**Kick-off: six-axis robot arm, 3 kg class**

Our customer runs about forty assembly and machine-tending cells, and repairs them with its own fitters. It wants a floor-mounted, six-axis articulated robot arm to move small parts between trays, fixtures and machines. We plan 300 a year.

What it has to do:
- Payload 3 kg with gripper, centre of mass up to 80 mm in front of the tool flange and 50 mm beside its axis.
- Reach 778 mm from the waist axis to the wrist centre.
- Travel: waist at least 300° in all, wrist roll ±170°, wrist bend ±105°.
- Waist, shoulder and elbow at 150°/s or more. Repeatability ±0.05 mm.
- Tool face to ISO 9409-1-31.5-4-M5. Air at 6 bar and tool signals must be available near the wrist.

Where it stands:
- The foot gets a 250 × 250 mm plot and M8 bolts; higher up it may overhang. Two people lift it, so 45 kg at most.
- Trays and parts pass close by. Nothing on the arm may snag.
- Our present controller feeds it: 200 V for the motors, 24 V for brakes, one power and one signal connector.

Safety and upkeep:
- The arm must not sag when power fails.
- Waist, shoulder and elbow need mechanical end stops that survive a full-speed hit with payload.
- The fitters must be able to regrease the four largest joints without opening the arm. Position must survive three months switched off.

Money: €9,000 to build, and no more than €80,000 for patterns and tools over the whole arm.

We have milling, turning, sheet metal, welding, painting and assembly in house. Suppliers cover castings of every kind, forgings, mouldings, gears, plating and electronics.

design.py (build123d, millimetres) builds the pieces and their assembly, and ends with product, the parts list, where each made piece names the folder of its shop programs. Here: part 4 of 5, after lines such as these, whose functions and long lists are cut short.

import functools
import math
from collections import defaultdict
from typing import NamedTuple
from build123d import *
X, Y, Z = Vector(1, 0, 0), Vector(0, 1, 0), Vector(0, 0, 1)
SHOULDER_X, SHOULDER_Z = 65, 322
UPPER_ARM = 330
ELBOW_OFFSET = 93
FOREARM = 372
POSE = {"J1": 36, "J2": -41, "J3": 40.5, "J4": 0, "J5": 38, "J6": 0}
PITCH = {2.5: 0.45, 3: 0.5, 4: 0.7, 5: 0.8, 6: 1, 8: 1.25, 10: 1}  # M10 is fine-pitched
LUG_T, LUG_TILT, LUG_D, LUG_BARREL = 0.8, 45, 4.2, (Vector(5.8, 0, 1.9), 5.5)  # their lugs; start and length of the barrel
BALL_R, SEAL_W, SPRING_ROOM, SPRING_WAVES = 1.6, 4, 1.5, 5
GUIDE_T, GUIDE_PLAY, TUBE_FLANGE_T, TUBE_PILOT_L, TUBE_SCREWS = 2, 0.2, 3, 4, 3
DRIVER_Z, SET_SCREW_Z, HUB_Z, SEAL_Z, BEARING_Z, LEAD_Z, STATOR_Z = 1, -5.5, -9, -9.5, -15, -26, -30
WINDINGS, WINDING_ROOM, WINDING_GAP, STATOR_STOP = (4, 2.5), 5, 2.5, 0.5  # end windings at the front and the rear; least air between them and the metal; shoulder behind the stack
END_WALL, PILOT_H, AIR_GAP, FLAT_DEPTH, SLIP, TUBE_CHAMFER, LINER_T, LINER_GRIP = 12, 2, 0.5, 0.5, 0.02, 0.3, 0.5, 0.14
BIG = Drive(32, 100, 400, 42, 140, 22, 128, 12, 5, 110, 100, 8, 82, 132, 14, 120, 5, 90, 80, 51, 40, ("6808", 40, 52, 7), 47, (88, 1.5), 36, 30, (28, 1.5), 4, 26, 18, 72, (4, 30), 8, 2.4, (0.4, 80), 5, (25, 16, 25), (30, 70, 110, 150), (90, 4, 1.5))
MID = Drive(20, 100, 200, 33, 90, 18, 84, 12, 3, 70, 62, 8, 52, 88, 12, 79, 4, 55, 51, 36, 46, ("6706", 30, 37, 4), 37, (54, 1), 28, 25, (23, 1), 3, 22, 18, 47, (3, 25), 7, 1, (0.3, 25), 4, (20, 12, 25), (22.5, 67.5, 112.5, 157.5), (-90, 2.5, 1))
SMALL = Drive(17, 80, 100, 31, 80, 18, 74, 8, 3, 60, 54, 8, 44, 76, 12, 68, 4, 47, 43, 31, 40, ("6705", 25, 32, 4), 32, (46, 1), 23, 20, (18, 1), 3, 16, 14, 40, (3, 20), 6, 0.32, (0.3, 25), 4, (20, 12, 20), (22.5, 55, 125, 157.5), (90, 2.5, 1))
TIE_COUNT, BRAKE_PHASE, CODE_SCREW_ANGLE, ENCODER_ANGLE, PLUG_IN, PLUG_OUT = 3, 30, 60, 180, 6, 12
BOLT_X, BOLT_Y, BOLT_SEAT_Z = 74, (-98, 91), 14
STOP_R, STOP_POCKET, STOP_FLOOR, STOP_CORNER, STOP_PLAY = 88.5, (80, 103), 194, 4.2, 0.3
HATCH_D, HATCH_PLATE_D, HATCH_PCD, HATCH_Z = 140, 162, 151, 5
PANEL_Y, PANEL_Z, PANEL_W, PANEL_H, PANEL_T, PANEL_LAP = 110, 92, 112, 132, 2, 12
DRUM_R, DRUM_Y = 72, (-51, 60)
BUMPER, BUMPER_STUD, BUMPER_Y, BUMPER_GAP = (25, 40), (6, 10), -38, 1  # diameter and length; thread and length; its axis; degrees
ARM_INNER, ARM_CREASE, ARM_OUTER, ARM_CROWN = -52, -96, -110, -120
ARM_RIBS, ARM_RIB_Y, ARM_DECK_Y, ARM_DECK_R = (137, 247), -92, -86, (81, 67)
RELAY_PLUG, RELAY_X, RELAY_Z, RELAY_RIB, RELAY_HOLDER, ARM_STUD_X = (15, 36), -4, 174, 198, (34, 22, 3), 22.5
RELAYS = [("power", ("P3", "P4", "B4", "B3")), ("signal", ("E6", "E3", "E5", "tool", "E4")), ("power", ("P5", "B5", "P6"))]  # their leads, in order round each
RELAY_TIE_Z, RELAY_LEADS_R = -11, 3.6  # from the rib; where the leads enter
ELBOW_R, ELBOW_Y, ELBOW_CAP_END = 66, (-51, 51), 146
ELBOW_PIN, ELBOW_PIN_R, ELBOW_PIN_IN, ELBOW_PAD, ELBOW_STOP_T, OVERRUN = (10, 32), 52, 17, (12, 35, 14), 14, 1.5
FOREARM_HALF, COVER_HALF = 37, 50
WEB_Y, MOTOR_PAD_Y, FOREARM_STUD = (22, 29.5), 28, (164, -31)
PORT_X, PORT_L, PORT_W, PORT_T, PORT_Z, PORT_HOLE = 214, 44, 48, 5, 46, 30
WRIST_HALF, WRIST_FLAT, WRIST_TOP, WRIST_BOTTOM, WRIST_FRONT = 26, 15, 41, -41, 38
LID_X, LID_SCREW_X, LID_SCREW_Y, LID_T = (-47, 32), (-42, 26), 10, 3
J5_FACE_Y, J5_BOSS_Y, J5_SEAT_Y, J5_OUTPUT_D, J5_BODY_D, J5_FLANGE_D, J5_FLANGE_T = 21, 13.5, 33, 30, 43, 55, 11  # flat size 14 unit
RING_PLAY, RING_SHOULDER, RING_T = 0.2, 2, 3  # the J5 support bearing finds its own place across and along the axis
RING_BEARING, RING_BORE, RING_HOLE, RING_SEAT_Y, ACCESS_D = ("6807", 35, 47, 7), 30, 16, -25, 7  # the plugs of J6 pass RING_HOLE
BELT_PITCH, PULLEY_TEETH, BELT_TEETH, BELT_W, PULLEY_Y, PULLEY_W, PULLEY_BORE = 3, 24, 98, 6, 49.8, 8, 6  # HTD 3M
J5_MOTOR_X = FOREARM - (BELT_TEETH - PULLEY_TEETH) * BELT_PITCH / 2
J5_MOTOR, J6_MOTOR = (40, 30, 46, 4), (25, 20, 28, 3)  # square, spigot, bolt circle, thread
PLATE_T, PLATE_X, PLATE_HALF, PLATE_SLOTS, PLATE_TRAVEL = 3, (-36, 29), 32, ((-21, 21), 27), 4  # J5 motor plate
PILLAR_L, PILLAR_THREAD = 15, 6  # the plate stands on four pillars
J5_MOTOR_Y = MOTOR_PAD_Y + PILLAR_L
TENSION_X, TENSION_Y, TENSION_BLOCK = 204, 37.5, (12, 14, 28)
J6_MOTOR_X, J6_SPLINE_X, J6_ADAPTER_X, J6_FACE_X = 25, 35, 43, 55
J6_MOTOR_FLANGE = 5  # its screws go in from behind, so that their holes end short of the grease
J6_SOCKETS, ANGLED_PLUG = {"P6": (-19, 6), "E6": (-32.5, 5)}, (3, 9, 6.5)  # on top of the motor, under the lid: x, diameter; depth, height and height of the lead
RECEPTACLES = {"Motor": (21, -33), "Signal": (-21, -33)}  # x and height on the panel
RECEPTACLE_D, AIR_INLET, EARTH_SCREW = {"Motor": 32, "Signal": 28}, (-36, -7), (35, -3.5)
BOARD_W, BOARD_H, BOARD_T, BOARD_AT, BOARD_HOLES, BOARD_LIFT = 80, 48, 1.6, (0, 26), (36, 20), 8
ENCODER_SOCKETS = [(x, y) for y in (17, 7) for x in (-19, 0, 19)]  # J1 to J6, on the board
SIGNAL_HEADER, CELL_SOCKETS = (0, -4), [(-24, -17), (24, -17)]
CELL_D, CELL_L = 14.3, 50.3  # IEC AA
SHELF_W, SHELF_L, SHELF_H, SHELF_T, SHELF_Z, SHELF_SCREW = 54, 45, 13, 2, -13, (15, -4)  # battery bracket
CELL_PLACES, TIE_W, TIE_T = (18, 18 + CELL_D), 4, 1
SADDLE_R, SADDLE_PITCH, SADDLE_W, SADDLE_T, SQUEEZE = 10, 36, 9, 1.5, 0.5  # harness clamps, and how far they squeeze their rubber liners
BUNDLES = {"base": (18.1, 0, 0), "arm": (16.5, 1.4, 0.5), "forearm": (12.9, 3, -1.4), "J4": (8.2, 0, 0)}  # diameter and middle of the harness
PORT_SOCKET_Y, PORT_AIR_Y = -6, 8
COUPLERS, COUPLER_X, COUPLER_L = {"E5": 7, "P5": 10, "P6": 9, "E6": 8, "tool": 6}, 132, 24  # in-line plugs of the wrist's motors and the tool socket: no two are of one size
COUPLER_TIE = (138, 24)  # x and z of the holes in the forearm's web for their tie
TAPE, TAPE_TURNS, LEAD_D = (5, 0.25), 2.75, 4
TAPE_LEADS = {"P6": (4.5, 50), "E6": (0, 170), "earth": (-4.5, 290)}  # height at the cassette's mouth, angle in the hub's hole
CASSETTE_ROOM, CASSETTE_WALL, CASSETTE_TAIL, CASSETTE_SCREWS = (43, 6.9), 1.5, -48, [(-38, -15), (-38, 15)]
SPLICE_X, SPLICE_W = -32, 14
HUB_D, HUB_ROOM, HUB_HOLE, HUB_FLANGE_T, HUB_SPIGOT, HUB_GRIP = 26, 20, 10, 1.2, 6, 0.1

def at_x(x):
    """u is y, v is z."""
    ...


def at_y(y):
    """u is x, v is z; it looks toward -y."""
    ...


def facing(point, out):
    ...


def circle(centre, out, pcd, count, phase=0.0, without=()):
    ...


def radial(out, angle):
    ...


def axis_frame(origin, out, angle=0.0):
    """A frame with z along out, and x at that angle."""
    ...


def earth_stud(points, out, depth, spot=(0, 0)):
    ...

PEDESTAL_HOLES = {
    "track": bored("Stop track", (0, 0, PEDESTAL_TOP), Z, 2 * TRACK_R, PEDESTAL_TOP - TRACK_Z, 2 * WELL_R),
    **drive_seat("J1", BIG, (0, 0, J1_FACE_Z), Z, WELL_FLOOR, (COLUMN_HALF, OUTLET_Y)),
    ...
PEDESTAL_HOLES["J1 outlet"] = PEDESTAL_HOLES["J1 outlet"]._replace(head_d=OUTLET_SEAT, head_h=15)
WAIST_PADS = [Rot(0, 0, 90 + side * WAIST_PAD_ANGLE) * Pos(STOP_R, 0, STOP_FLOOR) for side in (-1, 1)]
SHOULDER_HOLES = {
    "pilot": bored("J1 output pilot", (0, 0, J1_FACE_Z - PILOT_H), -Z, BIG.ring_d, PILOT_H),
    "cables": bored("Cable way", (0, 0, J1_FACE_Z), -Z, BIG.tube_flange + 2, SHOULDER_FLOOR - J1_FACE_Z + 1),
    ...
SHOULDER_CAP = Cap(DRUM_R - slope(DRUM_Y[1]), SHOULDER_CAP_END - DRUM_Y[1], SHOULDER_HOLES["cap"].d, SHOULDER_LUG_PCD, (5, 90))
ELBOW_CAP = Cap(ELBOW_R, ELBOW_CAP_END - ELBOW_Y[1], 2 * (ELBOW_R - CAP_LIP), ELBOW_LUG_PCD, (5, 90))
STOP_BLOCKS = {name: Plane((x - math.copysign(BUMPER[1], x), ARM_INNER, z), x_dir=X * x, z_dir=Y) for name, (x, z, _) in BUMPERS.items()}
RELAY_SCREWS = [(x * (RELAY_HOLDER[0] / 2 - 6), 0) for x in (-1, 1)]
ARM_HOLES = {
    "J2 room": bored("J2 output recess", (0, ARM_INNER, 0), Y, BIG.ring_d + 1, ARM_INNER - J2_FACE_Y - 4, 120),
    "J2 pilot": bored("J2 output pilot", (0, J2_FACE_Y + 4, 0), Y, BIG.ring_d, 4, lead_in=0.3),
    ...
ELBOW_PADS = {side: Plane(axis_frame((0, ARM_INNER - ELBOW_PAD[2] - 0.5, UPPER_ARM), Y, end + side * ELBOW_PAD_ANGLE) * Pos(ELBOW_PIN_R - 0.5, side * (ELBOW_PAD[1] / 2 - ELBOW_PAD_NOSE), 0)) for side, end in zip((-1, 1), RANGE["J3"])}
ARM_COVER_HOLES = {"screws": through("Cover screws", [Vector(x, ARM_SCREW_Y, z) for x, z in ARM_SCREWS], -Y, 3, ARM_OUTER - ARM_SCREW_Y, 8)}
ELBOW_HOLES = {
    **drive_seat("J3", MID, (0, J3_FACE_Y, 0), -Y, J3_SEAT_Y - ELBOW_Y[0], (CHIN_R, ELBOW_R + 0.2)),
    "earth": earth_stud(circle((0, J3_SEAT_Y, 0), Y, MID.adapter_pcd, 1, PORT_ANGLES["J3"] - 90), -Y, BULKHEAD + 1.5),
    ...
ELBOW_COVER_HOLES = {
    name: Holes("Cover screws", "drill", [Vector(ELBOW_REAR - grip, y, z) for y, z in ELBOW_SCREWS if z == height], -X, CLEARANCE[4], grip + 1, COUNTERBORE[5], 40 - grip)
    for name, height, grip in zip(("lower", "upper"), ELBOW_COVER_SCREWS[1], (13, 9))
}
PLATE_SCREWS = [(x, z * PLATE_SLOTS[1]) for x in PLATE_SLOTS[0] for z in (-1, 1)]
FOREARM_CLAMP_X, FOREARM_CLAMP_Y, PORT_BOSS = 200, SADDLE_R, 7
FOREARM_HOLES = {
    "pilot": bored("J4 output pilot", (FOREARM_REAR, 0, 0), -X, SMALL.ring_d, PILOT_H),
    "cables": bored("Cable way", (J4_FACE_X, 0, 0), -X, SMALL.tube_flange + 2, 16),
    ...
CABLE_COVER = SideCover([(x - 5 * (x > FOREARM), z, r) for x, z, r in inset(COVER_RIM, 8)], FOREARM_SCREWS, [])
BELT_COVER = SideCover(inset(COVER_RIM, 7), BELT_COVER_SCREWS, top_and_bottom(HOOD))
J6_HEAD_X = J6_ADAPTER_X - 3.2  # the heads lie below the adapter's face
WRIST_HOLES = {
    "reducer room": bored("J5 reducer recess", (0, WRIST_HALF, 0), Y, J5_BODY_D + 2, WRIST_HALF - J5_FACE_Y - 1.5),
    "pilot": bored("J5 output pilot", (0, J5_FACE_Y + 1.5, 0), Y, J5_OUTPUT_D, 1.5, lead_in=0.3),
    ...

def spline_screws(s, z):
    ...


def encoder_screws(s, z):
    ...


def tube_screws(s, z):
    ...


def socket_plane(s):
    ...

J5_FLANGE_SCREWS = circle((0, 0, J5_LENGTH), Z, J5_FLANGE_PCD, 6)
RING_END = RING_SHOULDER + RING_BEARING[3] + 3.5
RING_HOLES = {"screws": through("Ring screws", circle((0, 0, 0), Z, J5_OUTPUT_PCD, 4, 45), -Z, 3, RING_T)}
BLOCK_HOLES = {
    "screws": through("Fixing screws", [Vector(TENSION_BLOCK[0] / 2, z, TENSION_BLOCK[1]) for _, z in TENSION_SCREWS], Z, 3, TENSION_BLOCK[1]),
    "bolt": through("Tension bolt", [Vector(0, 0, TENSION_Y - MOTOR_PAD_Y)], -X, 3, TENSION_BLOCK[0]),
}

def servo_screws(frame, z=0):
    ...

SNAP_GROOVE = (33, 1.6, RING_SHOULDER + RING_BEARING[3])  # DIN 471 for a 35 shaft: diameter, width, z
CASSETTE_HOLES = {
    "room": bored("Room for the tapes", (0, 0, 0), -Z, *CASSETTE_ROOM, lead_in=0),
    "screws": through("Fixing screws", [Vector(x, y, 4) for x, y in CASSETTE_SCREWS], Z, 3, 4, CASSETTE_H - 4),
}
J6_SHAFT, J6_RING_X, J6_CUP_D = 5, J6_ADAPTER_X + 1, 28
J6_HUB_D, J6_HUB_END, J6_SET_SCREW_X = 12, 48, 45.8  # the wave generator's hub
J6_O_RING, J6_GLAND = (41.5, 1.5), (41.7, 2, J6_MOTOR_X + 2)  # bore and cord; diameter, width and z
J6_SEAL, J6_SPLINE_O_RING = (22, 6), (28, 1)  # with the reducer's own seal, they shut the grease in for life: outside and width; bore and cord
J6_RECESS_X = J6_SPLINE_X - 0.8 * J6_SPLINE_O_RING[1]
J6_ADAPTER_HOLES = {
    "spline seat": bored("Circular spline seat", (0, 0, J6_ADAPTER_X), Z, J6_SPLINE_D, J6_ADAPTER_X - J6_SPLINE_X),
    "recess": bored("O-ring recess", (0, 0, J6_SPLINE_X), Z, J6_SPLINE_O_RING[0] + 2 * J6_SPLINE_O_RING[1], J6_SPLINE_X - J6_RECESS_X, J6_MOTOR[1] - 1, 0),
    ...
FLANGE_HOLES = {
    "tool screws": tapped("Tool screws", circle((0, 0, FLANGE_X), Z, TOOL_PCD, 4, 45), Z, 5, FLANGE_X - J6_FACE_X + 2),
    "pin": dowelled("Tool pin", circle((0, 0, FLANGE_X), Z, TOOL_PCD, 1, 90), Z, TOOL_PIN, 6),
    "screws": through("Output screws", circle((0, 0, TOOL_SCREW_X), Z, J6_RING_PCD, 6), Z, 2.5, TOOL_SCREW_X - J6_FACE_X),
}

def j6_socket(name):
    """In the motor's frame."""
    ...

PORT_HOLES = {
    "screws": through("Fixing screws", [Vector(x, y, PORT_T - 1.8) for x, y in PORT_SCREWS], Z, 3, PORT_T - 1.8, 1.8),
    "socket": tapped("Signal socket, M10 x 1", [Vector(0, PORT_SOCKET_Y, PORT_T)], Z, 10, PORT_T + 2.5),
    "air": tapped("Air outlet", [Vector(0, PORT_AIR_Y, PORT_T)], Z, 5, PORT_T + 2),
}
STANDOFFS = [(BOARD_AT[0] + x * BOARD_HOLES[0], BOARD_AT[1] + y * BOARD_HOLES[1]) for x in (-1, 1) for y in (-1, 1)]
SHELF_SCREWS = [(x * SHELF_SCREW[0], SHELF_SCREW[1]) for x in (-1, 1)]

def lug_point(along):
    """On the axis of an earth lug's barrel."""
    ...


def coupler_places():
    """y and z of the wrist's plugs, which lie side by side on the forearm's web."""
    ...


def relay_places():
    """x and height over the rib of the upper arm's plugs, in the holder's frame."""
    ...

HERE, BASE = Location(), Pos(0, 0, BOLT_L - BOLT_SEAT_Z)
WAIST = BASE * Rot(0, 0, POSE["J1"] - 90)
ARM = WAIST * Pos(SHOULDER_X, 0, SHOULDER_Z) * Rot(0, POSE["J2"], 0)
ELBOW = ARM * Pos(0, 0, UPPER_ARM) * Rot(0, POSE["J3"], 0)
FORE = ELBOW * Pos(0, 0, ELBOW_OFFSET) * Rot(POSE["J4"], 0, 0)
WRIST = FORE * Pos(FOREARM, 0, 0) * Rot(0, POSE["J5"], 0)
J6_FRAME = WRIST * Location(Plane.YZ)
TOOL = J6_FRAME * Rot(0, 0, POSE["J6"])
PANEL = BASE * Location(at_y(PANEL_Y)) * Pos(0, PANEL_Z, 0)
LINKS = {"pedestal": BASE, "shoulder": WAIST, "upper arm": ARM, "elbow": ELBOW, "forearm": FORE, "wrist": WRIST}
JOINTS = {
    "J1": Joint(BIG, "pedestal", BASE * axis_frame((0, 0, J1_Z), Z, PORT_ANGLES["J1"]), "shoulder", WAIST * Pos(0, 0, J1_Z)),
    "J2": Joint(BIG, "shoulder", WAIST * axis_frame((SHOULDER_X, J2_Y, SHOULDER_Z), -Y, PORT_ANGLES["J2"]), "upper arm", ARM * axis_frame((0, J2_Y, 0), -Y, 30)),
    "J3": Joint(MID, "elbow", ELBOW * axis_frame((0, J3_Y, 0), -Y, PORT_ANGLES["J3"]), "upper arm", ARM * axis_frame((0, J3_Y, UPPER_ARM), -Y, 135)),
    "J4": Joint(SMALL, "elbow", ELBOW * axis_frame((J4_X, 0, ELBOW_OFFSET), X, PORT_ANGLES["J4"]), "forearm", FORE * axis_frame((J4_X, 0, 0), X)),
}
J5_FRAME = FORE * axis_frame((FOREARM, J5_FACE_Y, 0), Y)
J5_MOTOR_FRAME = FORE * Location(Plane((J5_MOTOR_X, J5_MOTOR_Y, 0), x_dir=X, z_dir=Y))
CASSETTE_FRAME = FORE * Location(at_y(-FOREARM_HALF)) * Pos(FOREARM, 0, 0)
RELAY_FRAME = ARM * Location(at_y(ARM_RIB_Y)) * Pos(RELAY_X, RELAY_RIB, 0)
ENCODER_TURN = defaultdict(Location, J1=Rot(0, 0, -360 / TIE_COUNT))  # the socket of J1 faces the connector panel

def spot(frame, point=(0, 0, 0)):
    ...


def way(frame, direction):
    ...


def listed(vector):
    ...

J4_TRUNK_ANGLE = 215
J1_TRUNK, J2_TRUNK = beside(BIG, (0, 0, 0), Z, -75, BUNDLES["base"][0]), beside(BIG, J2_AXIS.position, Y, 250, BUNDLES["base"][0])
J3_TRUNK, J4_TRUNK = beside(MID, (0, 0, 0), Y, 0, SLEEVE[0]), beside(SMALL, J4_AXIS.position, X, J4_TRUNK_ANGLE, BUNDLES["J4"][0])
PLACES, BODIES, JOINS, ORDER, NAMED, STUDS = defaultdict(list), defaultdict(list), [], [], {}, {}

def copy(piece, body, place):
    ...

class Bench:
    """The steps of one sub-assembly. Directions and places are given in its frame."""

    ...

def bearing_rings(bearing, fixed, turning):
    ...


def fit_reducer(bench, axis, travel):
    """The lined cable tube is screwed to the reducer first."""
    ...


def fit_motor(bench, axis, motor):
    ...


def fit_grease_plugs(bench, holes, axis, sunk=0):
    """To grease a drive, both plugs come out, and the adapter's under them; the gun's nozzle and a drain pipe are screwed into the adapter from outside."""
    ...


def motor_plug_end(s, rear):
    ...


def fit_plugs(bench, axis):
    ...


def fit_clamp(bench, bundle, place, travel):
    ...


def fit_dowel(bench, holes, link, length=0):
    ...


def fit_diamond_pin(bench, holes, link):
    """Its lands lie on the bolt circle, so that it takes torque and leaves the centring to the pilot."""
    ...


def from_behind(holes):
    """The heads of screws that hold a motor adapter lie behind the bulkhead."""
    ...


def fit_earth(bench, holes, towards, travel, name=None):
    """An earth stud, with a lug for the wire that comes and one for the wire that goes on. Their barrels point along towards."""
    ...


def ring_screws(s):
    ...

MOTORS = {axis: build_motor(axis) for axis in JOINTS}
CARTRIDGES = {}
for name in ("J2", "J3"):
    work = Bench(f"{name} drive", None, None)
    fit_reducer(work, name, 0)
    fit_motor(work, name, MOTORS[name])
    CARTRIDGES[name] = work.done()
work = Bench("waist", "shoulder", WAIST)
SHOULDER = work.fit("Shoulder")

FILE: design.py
fit_diamond_pin(work, SHOULDER_HOLES["dowel"], SHOULDER)
work.screw("Countersunk screw M5x8", SHOULDER_HOLES["bracket M5"], 70)
work.screw("Set screw M6x6", SHOULDER_HOLES["bracket M6"], 70)
work.screw("Set screw M4x5", SHOULDER_HOLES["clip"], 20, -0.2)
fit_reducer(work, "J1", 30)
work.several("Screw M5x30", ring_screws(BIG), -Z, 60)
fit_motor(work, "J1", MOTORS["J1"])
WAIST_GROUP = work.done()

STOP_BLOCK_GROUPS = []
for name, plane in STOP_BLOCKS.items():
    work = Bench(f"{name.lower()} stop", "upper arm", ARM * Location(plane))
    work.fit("Stop block")
    work.fit(f"{name} bumper", X, 40, facing((0, 0, BUMPER_Y - ARM_INNER), X))
    STOP_BLOCK_GROUPS.append(work.done())

work = Bench("arm", "upper arm", ARM)
ARM_CASTING = work.fit("Upper arm")
fit_diamond_pin(work, ARM_HOLES["J2 dowel"], ARM_CASTING)
fit_dowel(work, ARM_HOLES["J3 dowel"], ARM_CASTING)
for blocks in STOP_BLOCK_GROUPS:
    work.put(blocks, Y, 45)
work.screw("Screw M8x20", ARM_HOLES["stop bolts"], 60)
work.on("upper arm", RELAY_FRAME)
HOLDER = work.fit("Tie holder", Z, 30)
work.several("Countersunk screw M3x10", [Vector(*point, RELAY_HOLDER[2]) for point in RELAY_SCREWS], Z, 35)
work.on("upper arm", ARM)
for plane in ELBOW_PADS.values():
    work.fit("Elbow pad", Y, 25, Location(plane), (ARM_CASTING, "glue"))
fit_earth(work, ARM_HOLES["earth"], (-Z, Z), 45)
ARM_GROUP = work.done()

# J6: motor, adapter, reducer and tool flange
work = Bench("J6 drive", "wrist", J6_FRAME)
J6_ADAPTER = work.fit("J6 adapter")
work.fit("O-ring J6", -Z, 10, Pos(0, 0, J6_GLAND[2] + J6_GLAND[1] / 2))
J6_PARTS = work.unit([("J6 motor", "wrist"), ("J6 motor rotor", "J6 rotor"), ("J6 encoder", "wrist")], -Z, 25, Pos(0, 0, J6_MOTOR_X))
work.screw("Screw M3x10", J6_ADAPTER_HOLES["motor screws"], 85, J6_MOTOR_FLANGE)
work.fit("Shaft seal J6", Z, 25, Pos(0, 0, J6_RECESS_X - J6_SEAL[1]), (J6_ADAPTER, "press"))
work.fit("O-ring J6 spline", Z, 20, Pos(0, 0, (J6_RECESS_X + J6_SPLINE_X) / 2))
work.on("J6 rotor", J6_FRAME)
J6_GEAR = [work.fit("J6 wave generator", Z, 20)]
for out, tip in ((X, J6_SHAFT / 2 - FLAT_DEPTH), (Y, J6_SHAFT / 2)):
    work.fit("Set screw M3x4", out, 45, facing(out * (tip + 4) + Z * J6_SET_SCREW_X, out))
work.on("wrist", J6_FRAME)
J6_GEAR += work.unit([("J6 circular spline", "wrist"), ("J6 flexspline", "flange")], Z, 20)[1:]
work.screw("Screw M2.5x16", J6_ADAPTER_HOLES["spline screws"], 90)
work.on("flange", TOOL)
TOOL_FLANGE = work.fit("Tool flange", Z, 15)
work.screw("Screw M2.5x8", FLANGE_HOLES["screws"], 25)
J6_GROUP = work.done()

# J5 motor on its plate
work = Bench("J5 drive", "forearm", J5_MOTOR_FRAME)
work.fit("Motor plate", place=Pos(0, 0, PLATE_T) * Rot(180, 0, 0))
J5_PARTS = work.unit([("J5 motor", "forearm"), ("J5 motor rotor", "J5 motor"), ("J5 brake", "forearm"), ("J5 encoder", "forearm")], -Z, 30)
work.several("Screw M4x10", servo_screws(J5_MOTOR, PLATE_T), Z, 30)
PULLEY_SCREW = facing((PULLEY_BORE / 2 - FLAT_DEPTH + 6, 0, PULLEY_W / 2), X)
work.on("J5 motor", J5_MOTOR_FRAME * Pos(0, 0, PULLEY_Y - J5_MOTOR_Y))
MOTOR_PULLEY = work.fit("Flanged pulley", Z, 15)
work.fit("Set screw M3x6", X, 30, PULLEY_SCREW)
J5_GROUP = work.done()

work = Bench("tool port", "forearm", FORE * Pos(PORT_X, 0, PORT_Z))
work.fit("Tool port")
work.screw("Tool socket", PORT_HOLES["socket"], 20)
work.screw("Air outlet", PORT_HOLES["air"], 20)
PORT_GROUP = work.done()

work = Bench("wrist", "wrist", WRIST)
fit_dowel(work, WRIST_HOLES["dowel"], work.fit("Wrist body"))
WRIST_GROUP = work.done()

RING_FRAME = WRIST * axis_frame((0, RING_SEAT_Y, 0), -Y)
work = Bench("cassette", "wrist", RING_FRAME * Pos(0, 0, RING_END))
HUB = work.fit("Cassette hub")
work.on("forearm", CASSETTE_FRAME)
work.fit("Cassette", Z, 20)
CASSETTE_GROUP = work.done()

work = Bench("J5 support", "wrist", RING_FRAME)
RING = work.fit("Hollow ring")
JOINS.append([work.unit(bearing_rings(RING_BEARING, "forearm", "wrist"), Z, 20, Pos(0, 0, RING_SHOULDER))[1], RING, "press"])
work.fit("Snap ring", Z, 10, Pos(0, 0, SNAP_GROOVE[2]), (RING, "snap"))
SUPPORT_GROUP = work.done()

# Forearm, with the J4 drive behind it and the wrist in its fork
work = Bench("forearm", "forearm", FORE)
FOREARM_CASTING = work.fit("Forearm")
fit_dowel(work, FOREARM_HOLES["dowel"], FOREARM_CASTING)
fit_reducer(work, "J4", 30)
work.several("Screw M3x25", ring_screws(SMALL), -Z, 50)
fit_motor(work, "J4", MOTORS["J4"])
work.on("wrist", WRIST)
work.put(WRIST_GROUP, way(Rot(0, -POSE["J5"], 0), X), 120)
J5_INPUT = FORE * Location(Plane((FOREARM, J5_FACE_Y, 0), x_dir=X, z_dir=Y))
J5_GEAR = [copy("J5 wave generator", "J5 input", J5_INPUT), copy("J5 flexspline", "wrist", WRIST * axis_frame((0, J5_FACE_Y, 0), Y))]
work.put([*J5_GEAR, copy("J5 reducer housing", "forearm", J5_FRAME)], Y, 35)
work.screw("Screw M3x10", WRIST_HOLES["output screws"], 75)
work.on("forearm", J5_FRAME)
work.several("Button screw M3x16", J5_FLANGE_SCREWS, Z, 25)
work.on("wrist", RING_FRAME)
work.put(SUPPORT_GROUP, Z, 25)
work.several("Screw M3x8", [p + Z * RING_T for p in RING_HOLES["screws"].points], Z, 30)
# The cassette comes wound, with its plugs on; they go through the ring and up to the lid's opening before the J6 drive goes in
work.put(CASSETTE_GROUP, Z, 20)
JOINS.append([HUB, RING, "press"])
work.on("forearm", CASSETTE_FRAME)
work.screw("Screw M3x10", CASSETTE_HOLES["screws"], 25)
work.on("wrist", WRIST)
work.put(J6_GROUP, X, 100)
work.screw("Screw M3x8", WRIST_HOLES["adapter screws"], 40, J6_HEAD_X - WRIST_FRONT)
for piece, name, socket in (("J6 power plug", "P6", J6_PARTS[0]), ("J6 encoder plug", "E6", J6_PARTS[2])):
    work.fit(piece, Z, 40, Location(Plane.YZ) * Pos(0, 0, J6_MOTOR_X) * Location(j6_socket(name)), (socket, "press"))
fit_earth(work, WRIST_HOLES["earth"], [-X], 30)
work.on("J5 input", J5_INPUT * Pos(0, 0, PULLEY_Y - J5_FACE_Y))
INPUT_PULLEY = work.fit("Plain pulley", Z, 15)
work.fit("Set screw M3x6", X, 45, PULLEY_SCREW)
work.on("forearm", FORE)
PILLARS = [Vector(J5_MOTOR_X + x, MOTOR_PAD_Y, z) for x, z in PLATE_SCREWS]
work.several("Pillar", PILLARS, Y, 30)
work.put(J5_GROUP, Y, 100)
work.several("Screw M3x8", [p + Y * (PILLAR_L + PLATE_T) for p in PILLARS], Y, 30)
work.on("forearm", FORE * Location(Plane((TENSION_X, MOTOR_PAD_Y, 0), x_dir=X, z_dir=Y)))
work.fit("Tension block", Z, 25)
work.screw("Screw M3x20", BLOCK_HOLES["screws"], 35)
work.on("forearm", J5_MOTOR_FRAME)
BELT = work.fit("Belt", place=Pos(0, 0, PULLEY_Y + (PULLEY_W - BELT_W) / 2 - J5_MOTOR_Y), in_place="wound")
work.on("forearm", FORE)
work.fit("Screw M3x25", place=facing((TENSION_X, TENSION_Y, 0), -X), path=[listed(way(FORE, X * -28)), listed(way(FORE, Y * 25))])
work.put(PORT_GROUP, Z, 25)
work.several("Button screw M3x8", [p + Vector(PORT_X, 0, PORT_Z) for p in PORT_HOLES["screws"].points], Z, 20)
FOREARM_GROUP = work.done()

# Elbow, with the J3 drive and the forearm
work = Bench("elbow", "elbow", ELBOW)
fit_dowel(work, ELBOW_HOLES["stop"], work.fit("Elbow housing"), ELBOW_PIN[1])
work.put(CARTRIDGES["J3"], -Y, 160)
work.screw("Screw M4x20", from_behind(ELBOW_HOLES["J3 screws"]), 140)
fit_earth(work, from_behind(ELBOW_HOLES["earth"]), (X, -X), 140)
work.put(FOREARM_GROUP, X, 150)
work.screw("Screw M4x20", from_behind(ELBOW_HOLES["J4 screws"]), 135)
for name in ("J3", "J4"):
    fit_grease_plugs(work, ELBOW_HOLES, name, 1)
ELBOW_GROUP = work.done()

# Connector panel, with the battery board and the cells
work = Bench("panel", "pedestal", PANEL)
PANEL_PLATE = work.fit("Connector panel")
for x, y in STANDOFFS:
    work.fit("Standoff", -Z, 15, Pos(x, y, -PANEL_T), (PANEL_PLATE, "press"))
for name, (x, y) in RECEPTACLES.items():
    work.fit(f"{name} receptacle", -Z, 20, Pos(x, y, 0))
    work.fit(f"{name} receptacle nut", Z, 20, Pos(x, y, 0))
work.fit("Air inlet", -Z, 20, Pos(*AIR_INLET, 0))
work.fit("Air inlet nut", Z, 20, Pos(*AIR_INLET, 0))
fit_earth(work, earth_stud([Vector(*EARTH_SCREW)], Z, PANEL_T), (radial(Z, -115), radial(Z, -60)), 20, "panel")
work.several("Lock nut M4", [Vector(*EARTH_SCREW, -PANEL_T)], -Z, 20)
work.fit("Battery board", Z, 25, Pos(*BOARD_AT, BOARD_LIFT - PANEL_T))
work.several("Screw M3x8", [Vector(x, y, BOARD_LIFT - PANEL_T + BOARD_T) for x, y in STANDOFFS], Z, 25)
BRACKET = work.fit("Battery bracket", Z, 25)
work.several("Screw M3x8", [Vector(x, y, -PANEL_T) for x, y in SHELF_SCREWS], -Z, 25)
work.several("Nut M3", [Vector(x, y, SHELF_T) for x, y in SHELF_SCREWS], Z, 50)
CELLS = [work.fit("Cell", X, 80, facing((-CELL_L / 2, SHELF_Z + SHELF_T + CELL_D / 2, z), X)) for z in CELL_PLACES]
CELL_TIE = work.fit("Cell tie", in_place="tied")
JOINS.extend([CELL_TIE, name, "tie"] for name in (*CELLS, BRACKET))
PANEL_GROUP = work.done()

# The robot, from the pedestal outward
work = Bench("robot", "pedestal", BASE)
PEDESTAL = work.fit("Pedestal")
for place in WAIST_PADS:
    work.fit("Waist pad", Z, 45, place, (PEDESTAL, "glue"))
work.fit("Stop slider", Z, 45, Pos(0, 0, STOP_FLOOR), (PEDESTAL, "rests"))
work.put(WAIST_GROUP, Z, 200)
work.screw("Screw M5x20", from_behind(PEDESTAL_HOLES["J1 screws"]), 190)
fit_earth(work, from_behind(PEDESTAL_HOLES["earth"]), (Y - X, X - Y), 190)
fit_grease_plugs(work, PEDESTAL_HOLES, "J1")
work.on("shoulder", WAIST)
work.put(CARTRIDGES["J2"], -Y, 220)
work.screw("Screw M5x20", from_behind(SHOULDER_HOLES["J2 screws"]), 150)
fit_earth(work, from_behind(SHOULDER_HOLES["earth"]), (radial(Y, 175), radial(Y, 5)), 150)
fit_grease_plugs(work, SHOULDER_HOLES, "J2")
work.on("upper arm", ARM)
work.put(ARM_GROUP, -Y, 70)
work.screw("Screw M5x20", ARM_HOLES["J2 screws"], 60)
work.put(ELBOW_GROUP, Y, 60)
work.screw("Screw M3x20", ARM_HOLES["J3 screws"], 50)
# Both halves of the harness come with their plugs on. The lower is drawn from the panel through J1 and J2, the upper from the upper arm through J3 and J4:
# one plug at a time, the largest first and the bare air tube last. Its clamps, plugs and ties go on after that
for z in ARM_RIBS:
    fit_clamp(work, "arm", Location(at_y(ARM_RIB_Y)) * Pos(0, z, 0), 30)
work.screw("Screw M3x8", ARM_HOLES["clamp screws"], 40, SADDLE_T)
work.on("upper arm", RELAY_FRAME * Location(Plane((0, 0, 0), x_dir=-X, z_dir=Y)))
ARM_PLUGS = [work.fit(f"Arm {kind} plug", Y, 30, Pos(-place.X, place.Y, RELAY_Z - RELAY_RIB)) for (kind, _), place in zip(RELAYS, relay_places())]
RELAY_TIE = work.fit("Arm plug tie", place=Pos(0, 0, RELAY_TIE_Z), in_place="tied")
JOINS.extend([RELAY_TIE, name, "tie"] for name in (*ARM_PLUGS, HOLDER))
work.on("forearm", FORE)
fit_clamp(work, "forearm", Location(Plane((FOREARM_CLAMP_X, FOREARM_CLAMP_Y, 0), x_dir=Z, z_dir=-Y)), 60)
work.screw("Screw M3x8", FOREARM_HOLES["clamp screws"], 65, SADDLE_T)
fit_earth(work, FOREARM_HOLES["earth"], (X, -X), 75)
WRIST_PLUGS = [work.fit(f"In-line plug {COUPLERS[name]}", -Y, 70, facing((COUPLER_X, *place), X)) for name, place in coupler_places().items()]
PLUG_TIE = work.fit("Plug tie", place=Location(at_x(COUPLER_TIE[0] - TIE_W / 2)), in_place="tied")
JOINS.extend([PLUG_TIE, name, "tie"] for name in (*WRIST_PLUGS, FOREARM_CASTING))
for name in JOINTS:
    fit_plugs(work, name)
work.on("wrist", WRIST)
work.fit("Wrist lid", Z, 15, Pos(0, 0, WRIST_TOP))
work.screw("Countersunk screw M3x8", WRIST_HOLES["lid screws"], 20, LID_T)
for piece, cover, half_turn in (("Forearm cover", CABLE_COVER, 0), ("Belt cover", BELT_COVER, 180)):
    work.on("forearm", FORE * Rot(half_turn, 0, 0))
    work.fit(piece, -Y, 30)
    work.screw("Screw M3x8", cover.holes["screws"], 35)
work.on("elbow", ELBOW)
work.fit("Elbow cover", -X, 30)
work.screw("Screw M4x20", ELBOW_COVER_HOLES["lower"], 55)
work.screw("Screw M4x16", ELBOW_COVER_HOLES["upper"], 55)
for piece, cap, body, frame in (("Elbow cap", ELBOW_CAP, "elbow", ELBOW * axis_frame((0, ELBOW_Y[1], 0), Y)), ("Shoulder cap", SHOULDER_CAP, "shoulder", WAIST * axis_frame((SHOULDER_X, DRUM_Y[1], SHOULDER_Z), Y))):
    work.on(body, frame)
    work.fit(piece, Z, 70)
    work.screw("Screw M5x90", cap.holes["screws"], 120)
work.on("upper arm", ARM)
work.fit("Arm cover", -Y, 20)
work.screw("Screw M3x10", ARM_COVER_HOLES["screws"], 25)
work.on("pedestal", BASE)
work.put(PANEL_GROUP, Y, 55)
work.screw("Screw M4x10", PEDESTAL_HOLES["panel screws"], 20, PANEL_T)
work.fit("Bottom plate", -Z, 20, Pos(0, 0, HATCH_Z - PANEL_T))
work.screw("Button screw M4x10", PEDESTAL_HOLES["hatch screws"], 20, PANEL_T)
FLOOR_BOLTS = [work.fit("Floor bolt", place=Pos(p.X, p.Y, BOLT_SEAT_Z), path=[[0, 0, 35], [math.copysign(60, p.X), 0, 0]]) for p in PEDESTAL_HOLES["bolts"].points]
ORDER.extend(work.steps)


# ================================================================ harness
BEND = 30
LOOP_X, LOOP_Y, LOOP_Z = -44, (-40, -70), (27, 128)  # slack in front of the J1 motor, so that the panel comes out for a change of cells
# Leads of 4 mm (the earth 3.6, the brakes' 2.5) fill 47 % of the bore of J4 and 46 % of that of J3
LANES = {  # diameter, and place in the bundle
    "tool": (LEAD_D, 6.2, -3.4), "air": (3, 1.4, -6.1), "P6": (LEAD_D, 3, -1), "E6": (LEAD_D, 3.7, 2.9), "P5": (LEAD_D, -0.1, 1.7), "E5": (LEAD_D, 6.9, 0.6), "B5": (2.5, 4.1, -5.9), "earth": (3.6, -0.1, -3.2),
    "P4": (SMALL.lead, -1.8, 5.9), "E4": (LEAD_D, 2.2, 6.7), "B4": (2.5, 5.3, 5.8), "P3": (MID.lead, -4.4, 2.9), "E3": (LEAD_D, -3.2, -0.9), "B3": (2.5, 6.8, 3.8),
    "P2": (BIG.lead, -3.9, -5.3), "E2": (LEAD_D, -7.1, 0), "B2": (2.5, -0.8, -7.8), "P1": (BIG.lead, 10, -3), "E1": (LEAD_D, 9, -7), "B1": (2.5, 10, 2),
}
PLUG_LOOPS = {"P": 16, "B": 12, "E": 12}
J4_LANES = {"P4": (-2, -0.7), "E4": (2, -0.7), "B4": (0, 1.9)}  # round the motor of J4, and out from it
# Past the forearm's clamp each lead turns back to its plug: how far past the clamp, and at what height it returns
RETURNS = {"tool": (36, 36), "E6": (32, 31.8), "P6": (27, 27.5), "P5": (18, -27.5), "B5": (32, -27.5), "E5": (36, -32), "earth": (22, -35)}


def corner(body, point, radius=BEND, frame=None):
    return body, spot(frame or LINKS[body], point), radius


def route(body, *points, radius=12, frame=None):
    return [corner(body, point, radius, frame) for point in points]


# The leads lie loose side by side where they twist, and are gripped in rubber on both sides of J3 and J4. Those that pass J4 run free for 530 to 565 mm,
# from the sleeve on the encoder of J3, in a loop beside the J4 motor and through its shaft, to the forearm's clamp: 190 degrees are 360 a metre at most
HARNESS_Y, LOW_Z, TURN_Y, TURN_X = ARM_RIB_Y - SADDLE_R, HATCH_Z + 11, (130, 124), -93
J4_LOOP, WRIST_GAP_Y, TAPE_Y = (33, -34, 90), -16.2, RING_SEAT_Y - RING_END - HUB_FLANGE_T - TAPE[0] / 2

TRUNK = {
    "panel": ("base", corner("pedestal", (LOOP_X, 45, LOOP_Z[0]), 24)),
    "slack foot": ("base", corner("pedestal", (LOOP_X, LOOP_Y[0], LOOP_Z[0]))),
    "slack top": ("base", corner("pedestal", (LOOP_X, LOOP_Y[0], LOOP_Z[1]), 26)),
    "slack end": ("base", corner("pedestal", (6, LOOP_Y[1], LOOP_Z[1]), 26)),
    "J1 tie": ("base", corner("pedestal", J1_TRUNK + Z * 74)),
    "J1 turn": ("base", corner("pedestal", J1_TRUNK + Z * LOW_Z)),
    "J1 tube": ("base", corner("pedestal", (0, 0, LOW_Z))),
    "neck": ("base", corner("shoulder", (0, 0, 270))),
    "J2 motor": ("base", corner("shoulder", J2_TRUNK + Y * 34)),
    "J2 turn": ("base", corner("shoulder", J2_TRUNK + Y * TURN_Y[0])),
    "J2 tube": ("arm", corner("shoulder", (SHOULDER_X, TURN_Y[0], SHOULDER_Z))),
    "arm foot": ("arm", corner("upper arm", (0, HARNESS_Y, 0), 22)),
    "arm top": ("arm", corner("upper arm", (0, HARNESS_Y, UPPER_ARM), 20)),
    "J3 tube": ("arm", corner("elbow", (0, TURN_Y[1], 0))),
    "J3 turn": ("arm", corner("elbow", J3_TRUNK * 1.3 + Y * TURN_Y[1])),
    "J3 tie": ("arm", corner("elbow", J3_TRUNK + Y * 92)),
    "J3 motor": ("arm", corner("elbow", J3_TRUNK - Y * 5, 24)),
    "J4 loop": ("forearm", corner("elbow", J4_LOOP, 18)),
    "J4 turn": ("forearm", corner("elbow", (TURN_X, *J4_LOOP[1:]), 17)),
    "J4 tube": ("forearm", corner("elbow", (TURN_X, 0, ELBOW_OFFSET), 17)),
    "forearm": ("forearm", corner("forearm", (FOREARM_CLAMP_X, 0, 0))),
}


def lane(name, first="panel", last="forearm"):
    """The trunk's corners, moved to this cable's place in the bundle."""
    _, a, b = LANES[name]
    names, points = list(TRUNK), [c[1] for _, c in TRUNK.values()]
    runs = [(q - p).normalized() for p, q in zip(points, points[1:])]
    across, corners = [X, runs[0].cross(X)], []
    for (bundle, (body, point, radius)), before, after in zip(TRUNK.values(), runs[:1] + runs, runs + runs[-1:]):
        mitre, offset = (before + after).normalized(), across[0] * (a - BUNDLES[bundle][1]) + across[1] * (b - BUNDLES[bundle][2])
        inward = offset.dot((after - before * after.dot(before)).normalized()) if before.dot(after) < 0.999 else 0
        corners.append((body, point + offset - before * (offset.dot(mitre) / before.dot(mitre)), radius - inward))
        across = [v - mitre * 2 * v.dot(mitre) for v in across]
    return corners[names.index(first):names.index(last) + 1]


def cable(d, finish, corners):
    """Straight runs between the corners, with an arc at each."""
    runs = [q[1] - p[1] for p, q in zip(corners, corners[1:])]
    halves = [0, *(math.radians(a.get_angle(b)) / 2 for a, b in zip(runs, runs[1:])), 0]
    wanted = [c[2] * math.tan(half) for c, half in zip(corners, halves)]
    shares = [1, *(min(1, run.length / (a + b + 1e-9)) for run, a, b in zip(runs, wanted, wanted[1:])), 1]
    points = [(corners[0][0], corners[0][1], runs[0].normalized())]
    for k, (body, here, _) in enumerate(corners[1:-1], 1):
        before, after, reach = runs[k - 1].normalized(), runs[k].normalized(), wanted[k] * min(shares[k:k + 2])
        arc = [(here - before * reach, before), (here + after * reach, after)]
        if halves[k] > 0.3:
            arc.insert(1, (here + (after - before).normalized() * (reach * math.tan(halves[k] / 2)), (before + after).normalized()))
        points += [(body, point, direction) for point, direction in arc]
    points.append((corners[-1][0], corners[-1][1], runs[-1].normalized()))
    points = [p for p, q in zip(points, points[1:]) if (q[1] - p[1]).length > 0.8] + points[-1:]
    return {"d": d, "finish": finish, "through": [[body, listed(point), listed(direction)] for body, point, direction in points]}


def from_panel(point, start, reach, shift=(0, 0)):
    """From a terminal on the panel, square to it."""
    return [corner("pedestal", (point[0] + shift[0], point[1] + shift[1], z), 18, PANEL) for z in (start, reach)]


def from_board(point, reach=40):
    return from_panel(point, BOARD_LIFT - PANEL_T + BOARD_T, reach, BOARD_AT)


def down_past_cells(point):
    """From a socket on the board, down beside the battery bracket and into the trunk."""
    x = -(34 + LEAD_D * (ENCODER_SOCKETS.index(point) % 3))
    reach = 34 + LEAD_D * (point[1] > 10)
    return [*from_board(point, reach), corner("pedestal", (x, -4, reach), 14, PANEL), corner("pedestal", (x, -34, reach), 18, PANEL)]


def plug_end(axis, kind):
    """Where the power, brake or encoder lead of a drive enters its plug, in the drive's frame."""
    s = JOINTS[axis].drive
    if kind == "E":
        return spot(ENCODER_TURN[axis], socket_plane(s).origin - Z * PLUG_OUT)
    return motor_plug_end(s, True) + Y * {"P": -1.5, "B": 2.5}[kind]


def into_plug(axis, kind, coming, loop):
    """From the point coming, which lies on a run along the axis, round into a plug."""
    _, body, frame, *_ = JOINTS[axis]
    (x, y, _), plug = spot(frame.inverse(), coming), plug_end(axis, kind)
    return route(body, (x, y, plug.Z - loop), plug - Z * loop, plug, radius=loop, frame=frame)


def in_lane(name, station, body, **along):
    """A point of the straight run that leaves or reaches that corner of the trunk, at the x, y or z given."""
    place = dict(zip("xyz", spot(LINKS[body].inverse(), lane(name, station)[0][1])))
    return route(body, tuple({**place, **along}.values()))


def through_arm(name, beside):
    """Out of the upper arm's lower clamp to x and y, and from there into the upper one."""
    start, end = RELAY_Z, RELAY_Z + RELAY_PLUG[1]
    lower = in_lane(name, "arm foot", "upper arm", z=ARM_RIBS[0] + 12) + route("upper arm", (*beside, start - 6), (*beside, start))
    return lower, route("upper arm", (*beside, end), (*beside, end + 6)) + in_lane(name, "arm foot", "upper arm", z=ARM_RIBS[1] - 12)


def relay_ends():
    """x and y at which each lead enters its plug in the upper arm."""
    ends = {}
    for (_, names), place in zip(RELAYS, relay_places()):
        for name, point in zip(names, circle(place, Z, 2 * RELAY_LEADS_R, len(names))):
            ends[name] = (RELAY_X + point.X, ARM_RIB_Y - point.Y)
    return ends


def beside_j4(name):
    """The leads of J4 leave the harness over the J3 motor, and are tied to their own."""
    round_it, out = J4_LANES[name]
    place = J4_TRUNK + radial(X, J4_TRUNK_ANGLE + 90) * round_it + radial(X, J4_TRUNK_ANGLE) * out
    return in_lane(name, "J3 motor", "elbow", y=place.Y + 12) + route("elbow", place - X * 28, place - X * 62, radius=16)


def turn_back(name, y):
    past, z = RETURNS[name]
    x = FOREARM_CLAMP_X + past
    return in_lane(name, "forearm", "forearm", x=x) + route("forearm", (x, y, z), (FOREARM_CLAMP_X - 12, y, z))


def tape(name):
    """From its splice in the cassette's tail, round the hub, and through the slot in its drum to the splice there."""
    shift, level = (list(TAPE_LEADS).index(name) - 1) * (TAPE[1] + 0.05), -TAPE_Y - FOREARM_HALF
    outer, inner, sweep = CASSETTE_ROOM[0] / 2 - 0.7 + shift, HUB_D / 2 + 0.7 + shift, 360 * TAPE_TURNS - POSE["J5"]
    count = round(sweep / 45)
    at = lambda r, angle, bend, body: corner(body, radial(Z, 180 + angle) * r + Z * level, bend, CASSETTE_FRAME)
    corners = to_cassette(name)[-1:] + route("forearm", (SPLICE_X + 6, -shift, level), (-outer, -shift, level), radius=2, frame=CASSETTE_FRAME)
    for k in range(count):
        r = outer + (inner - outer) * (k + 0.5) / count
        corners.append(at(r / math.cos(math.radians(sweep / count / 2)), sweep * (k + 0.5) / count, r, "forearm" if 2 * k < count else "wrist"))
    return [*corners, *(at(r, sweep + math.degrees(shift / r), 1.5 + shift, "wrist") for r in (inner, HUB_ROOM / 2 - 2)), from_hub(name)[0]]


def to_cassette(name):
    """Along the cheek and into the cassette's mouth."""
    y, z = -FOREARM_HALF - LEAD_D / 2, TAPE_LEADS[name][0]
    return route("forearm", (FOREARM + CASSETTE_TAIL - 7, y, z), (FOREARM + SPLICE_X, y, z))


def from_hub(name):
    """From its splice in the hub, through the ring, to the gap beside the J6 motor."""
    x, z, _ = radial(Z, TAPE_LEADS[name][1]) * 0.6 * LEAD_D
    return route("wrist", (x, TAPE_Y, z), (x, WRIST_GAP_Y, z))


def harness():
    power, signal, brake, earth = "orange rubber", "grey rubber", "black rubber", "green rubber"
    finishes, cables = {"P": power, "B": brake, "E": signal, "t": signal, "a": "blue plastic"}, []
    lead = lambda name, corners: cables.append(cable(LANES[name][0], finishes[name[0]], corners))
    heads = {name: from_panel(RECEPTACLES["Motor"], 12, 36, LANES[name][1:]) for name in LANES if name[0] in "PB"}
    heads.update({f"E{k + 1}": down_past_cells(point) for k, point in enumerate(ENCODER_SOCKETS)})
    heads["tool"] = from_panel(RECEPTACLES["Signal"], 12, 40, (4, -5))
    heads["air"] = [*from_panel(AIR_INLET, 10, 26), corner("pedestal", (AIR_INLET[0] + 4, -42, 34), 14, PANEL)]
    # The leads of J1 have slack of their own, beside the motor
    for kind, x in (("P", 44), ("B", 49)):
        slack = route("pedestal", (x, 70, LOOP_Z[1]), (x, 34, LOOP_Z[1]), radius=16)
        lead(kind + "1", heads[kind + "1"] + slack + into_plug("J1", kind, slack[-1][1], 18))
    slack = route("pedestal", (9, 81, 150), (12, 56, 150))
    lead("E1", from_board(ENCODER_SOCKETS[0], 30) + slack + into_plug("J1", "E", slack[-1][1], 14))
    for kind, loop in PLUG_LOOPS.items():
        *run, end = lane(kind + "2", last="J2 turn")
        lead(kind + "2", heads[kind + "2"] + run + into_plug("J2", kind, end[1], loop))
    # Up to the plugs in the upper arm, and on from them; the air tube passes over their tie
    onward = {}
    for name, place in relay_ends().items():
        lower, onward[name] = through_arm(name, place)
        lead(name, heads[name] + lane(name, last="arm foot") + lower)
    for kind, loop in PLUG_LOOPS.items():
        for axis, (*run, end) in (("J3", lane(kind + "3", "arm top", "J3 tube")), ("J4", lane(kind + "4", "arm top", "J3 tie") + beside_j4(kind + "4"))):
            lead(kind + axis[1], onward[kind + axis[1]] + run + into_plug(axis, kind, end[1], loop))
    lower, upper = through_arm("air", (RELAY_X + RELAY_PLUG[0] / 2, ARM_RIB_Y - RELAY_HOLDER[2] - RELAY_PLUG[0] - TIE_T - 1.6))
    to_port = in_lane("air", "forearm", "forearm", x=PORT_X + 5) + route("forearm", (PORT_X, PORT_AIR_Y, 26), (PORT_X, PORT_AIR_Y, PORT_Z + PORT_T - 12))
    lead("air", heads["air"] + lane("air", last="arm foot") + lower + upper + lane("air", "arm top", "J4 tube") + to_port)
    # From each motor plug to its stator and its brake
    for s, body, frame, *_ in JOINTS.values():
        plug, r, bend = motor_plug_end(s, False), s.motor_d / 2, 3 * s.lead
        over = [(r + bend + 3, 0, LEAD_Z), (plug.X, -1.5, s.motor_end), plug - Y * 1.5]
        cables.append(cable(s.lead, power, route(body, (s.stator_d / 2 - WINDING_GAP - 1, 0, LEAD_Z), *over, radius=bend, frame=frame)))
        cables.append(cable(2, brake, route(body, (r - 0.3, 2.5, s.motor_end - 9), (plug.X, 2.5, s.motor_end - 9), plug + Y * 2.5, frame=frame)))
    # By the in-line plugs to the tool socket and the wrist's motors
    plugs, rear = coupler_places(), J5_MOTOR_X - J5_MOTOR[0] / 2
    plugs.update(P5=(plugs["P5"][0] + 1.3, plugs["P5"][1]), B5=(plugs["P5"][0] - 2.1, plugs["P5"][1]))
    about = lambda name, x, y, z: route("forearm", (COUPLER_X, *plugs[name]), (x, *plugs[name]), (x, y, z))
    to_j5 = lambda y, z: route("forearm", (rear - 14, y, z), (rear, y, z))
    over_j5 = lambda name, y, z, x: route("forearm", (PORT_X + 12, y, z), (x, -FOREARM_HALF - LEAD_D / 2, z)) + to_cassette(name)
    tails = {
        "tool": about("tool", 120, PORT_SOCKET_Y, 18) + route("forearm", (PORT_X, PORT_SOCKET_Y, 18), (PORT_X, PORT_SOCKET_Y, PORT_Z + PORT_T - 12)),
        "P6": about("P6", 108, -12, 30) + over_j5("P6", -16, 30, 291),
        "E6": about("E6", 113, -12, 24) + over_j5("E6", -16, 24.5, 287),
        "P5": about("P5", 109, -8, -29) + route("forearm", (236, -10, -33), (J5_MOTOR_X, 8, -33), (J5_MOTOR_X, 8, -J5_MOTOR[0] / 2)),
        "B5": about("B5", 114, -12, -14) + route("forearm", (210, -16, -14)) + to_j5(-12, -10),
        "E5": about("E5", 120, -24, -22) + route("forearm", (196, -30, -20)) + to_j5(-35, -13),
    }
    for name, tail in tails.items():
        end = route("forearm", *((COUPLER_X + COUPLER_L + along, *plugs[name]) for along in (7, 0)))
        lead(name, onward[name] + lane(name, "arm top", "J4 tube") + turn_back(name, plugs[name][0]) + end)
        lead(name, tail)
    # Through the cassette, and on to the plugs of the J6 motor
    cables.extend(cable(TAPE[1], finish, tape(name)) for name, finish in zip(TAPE_LEADS, (power, signal, earth)))
    for name, (x, d) in J6_SOCKETS.items():
        z = J6_MOTOR[0] / 2 + ANGLED_PLUG[2]
        lead(name, from_hub(name) + route("wrist", (x, WRIST_GAP_Y, z), (x, -d / 2 - 0.75, z)))
    # Protective earth of 2.5 mm2, from the motor receptacle to the panel's stud, and on from the stud of each link to the next; a tie, clamp or splice lies between each joint and each lug
    at_lug = lambda name, k: route(name if name in LINKS else "pedestal", *(lug_point(LUG_BARREL[1] + more) for more in (0, 11)), radius=11, frame=STUDS[name][k])
    in_arm = lambda z: in_lane("earth", "arm foot", "upper arm", z=z)
    back_through_sleeve = route("elbow", (-22, 18, 26)) + in_lane("P3", "J3 motor", "elbow", y=56) + in_lane("P3", "J3 motor", "elbow", y=100) + route("elbow", (26, 100, 30), (26, 126, 36), (3, 126, 37))
    ways = {
        "panel": route("pedestal", (31, -14, 42), radius=11, frame=PANEL),
        "pedestal": route("pedestal", (40, 70, 34)) + lane("earth", last="slack foot") + route("pedestal", (-58, -28, 110)),
        "shoulder": lane("earth", "slack end", "J2 turn") + route("shoulder", (12, TURN_Y[0], 334), (10, 40, 328), radius=BEND) + route("shoulder", (6, 16, 310)),
        "upper arm": route("shoulder", (10, 24, 338), (10, 50, 310)) + lane("earth", "J2 turn", "arm foot") + in_arm(ARM_RIBS[0] + 12) + route("upper arm", (ARM_STUD_X, ARM_RIB_Y - 12, RELAY_Z - 6)),
        "elbow": route("upper arm", (ARM_STUD_X, ARM_RIB_Y - 12, ARM_RIBS[1] - 19)) + in_arm(ARM_RIBS[1] - 11) + lane("earth", "arm top", "J3 tube") + lane("E3", "J3 turn", "J3 tie") + in_lane("E3", "J3 motor", "elbow", y=56) + route("elbow", (22, 18, 32)),
        "forearm": back_through_sleeve + lane("earth", "J3 tie", "J4 tube") + turn_back("earth", 8),
    }
    start = from_panel(RECEPTACLES["Motor"], 12, 44, (-8, -10))
    for name, between in ways.items():
        cables.append(cable(LANES["earth"][0], earth, start + between + at_lug(name, 0)[::-1]))
        start = at_lug(name, -1)
    under_j5 = route("forearm", (138, -18, -36), (226, -19, -34), (289, -FOREARM_HALF - LEAD_D / 2, -26), radius=11)
    round_plugs = route("wrist", (-42, WRIST_GAP_Y, -5), (-42, WRIST_GAP_Y, 24), (-22, 0, 26), radius=11)
    cables.extend(cable(LANES["earth"][0], earth, way) for way in (start + under_j5 + to_cassette("earth"), from_hub("earth") + round_plugs + at_lug("wrist", 0)[::-1]))
    # On the panel: signal receptacle to the board, and both poles of each cell
    on_panel = lambda *points: [corner("pedestal", p, 16, PANEL) for p in points]
    cables.append(cable(5, signal, from_panel(RECEPTACLES["Signal"], 12, 52, (2, 4)) + from_board(SIGNAL_HEADER, 52)[::-1]))
    level = SHELF_Z + SHELF_T + CELL_D / 2
    for z, (x, y) in zip(CELL_PLACES, CELL_SOCKETS):
        for end, finish in ((1, "red rubber"), (-1, "black rubber")):
            out, high = end * (CELL_L / 2 + 7), y + BOARD_AT[1] + (0 if end * x > 0 else 4)
            cables.append(cable(1.2, finish, on_panel((end * CELL_L / 2, level, z), (out, level, z), (out, high, 22)) + from_board((x - end, y), 22)[::-1]))
    return cables


# ================================================================ what is made and what is bought
def made(material, finish):
    return {"material": material, "finish": finish}


def bought(name, finish, material, grams, threads=(), **more):
    return {"bought": name, "finish": finish, "material": material, "grams": grams, **({"threads": list(threads)} if threads else {}), **more}


def threads(points, along, d, length, male=False, pitch=None):
    return [{"male": male, "d": d, "pitch": pitch or PITCH[d], "from": listed(Vector(p)), "to": listed(Vector(p) + along * length)} for p in points]


def radial_threads(outs, outside, inside, z, d):
    return [thread for out in outs for thread in threads([out * (outside / 2) + Z * z], -out, d, (outside - inside) / 2)]


PAINT, STEEL, ORIGIN = "#cfcfcb paint", "steel", [(0, 0, 0)]
DRIVE_GRAMS = {32: (500, 660, 650, 620, 420, 820, 190, 760, 60, 170, 28), 20: (140, 215, 250, 225, 120, 310, 95, 220, 28, 62, 16), 17: (85, 160, 220, 180, 75, 185, 68, 115, 20, 38, 10)}


def drive_pieces(s):
    spline, inner, outer, flex, wave, stator, magnets, brake, disc, encoder, code = DRIVE_GRAMS[s.size]
    reducer = f"hollow strain wave reducer, size {s.size}, {s.ratio}:1, with crossed roller output bearing and grease drain"
    motor = f"frameless AC servo motor 200 V {s.watts} W, 3000 rpm, {s.stator_d} x {s.stack}"
    holding = f"spring-applied brake 24 V, {s.holding} N m, with spigot, hub for two flats {s.across:g} across"
    feedback = f"hollow multi-turn absolute encoder 5 V, aluminium housing with spigot, bore {s.nose_d}"
    pieces = {
        "Motor adapter": made("aluminium 6061-T6", "aluminium"),
        "Motor housing": made("aluminium 6061-T6", "black anodised aluminium"),
        "Rotor shaft": made("steel C45", "blackened steel"),
        "Cable tube": made("aluminium 6061-T6", "aluminium"),
        "Tube guide": made("steel DC01", "zinc steel"),
        "Guide bush": bought(f"polymer clip bearing, bore {s.tube[0]}, for {GUIDE_T} mm sheet", "black plastic", "POM", 0.4, flexible=True),
        "Wave spring": bought(f"wave spring washer for a {s.bearing[2]} mm bearing, {s.wave_spring[1]} N at {SPRING_ROOM} high", "blackened steel", "spring steel", 1.5 if s is BIG else 0.4, flexible=True),
        "Circular spline": bought(reducer, STEEL, STEEL, spline, threads(spline_screws(s, 0), Z, s.screw, s.spline_w)),
        "Output bearing inner race": bought(reducer, STEEL, STEEL, inner),
        "Output bearing outer race": bought(reducer, STEEL, STEEL, outer, threads(circle((0, 0, s.height - s.flange_t), Z, s.ring_pcd, s.ring_screws) if s is not SMALL else [], -Z, s.screw, s.ring_w - s.flange_t)),
        "Flexspline": bought(reducer, "blackened steel", STEEL, flex, threads(tube_screws(s, s.height), -Z, 3, 6.5)),
        "Wave generator": bought(reducer, STEEL, STEEL, wave, radial_threads((X, -X), s.hub_d, s.across, SET_SCREW_Z, s.set_screw)),
        "Stator": bought(motor, "copper", STEEL, stator),
        "Magnet rotor": bought(motor, "nickel", STEEL, magnets),
        "Brake": bought(holding, "zinc steel", STEEL, brake, threads(encoder_screws(s, s.brake_end), Z, 3, 6)),
        "Brake disc": bought(holding, "blackened steel", STEEL, disc),
        "Encoder": bought(feedback, "#a02820 paint", "aluminium", encoder),
        "Code disc": bought(feedback, "aluminium", "aluminium", code, radial_threads([radial(Z, CODE_SCREW_ANGLE)], s.code_hub, s.nose_d, s.code_screw, 3)),
        "Plug": bought(f"keyed push-pull signal plug {s.plug_d} mm, 6 poles, 30 V", "black plastic", "PBT-GF30", s.plug_d // 3),
        "Lead grommet": bought(f"push-in cable sleeve for a {s.lead + 2} mm hole, bore {s.lead}", "black rubber", "rubber NBR", 0.2),
        "Tube liner": bought(f"PTFE tube {s.tube[0] - 2 * s.tube[1]:g} x {LINER_T}, one end flanged", "white plastic", "PTFE", s.tube[0] // 2),
        "Shaft seal": bought(f"radial shaft seal G {s.bearing[1]}x{s.seal_d}x{SEAL_W}", "black rubber", "rubber NBR", 3),
        "O-ring": {"bought": f"ORING {s.o_ring[0]}x{s.o_ring[1]}", "material": "rubber NBR"},
    }
    return {f"{name} {s.size}": words for name, words in pieces.items()}
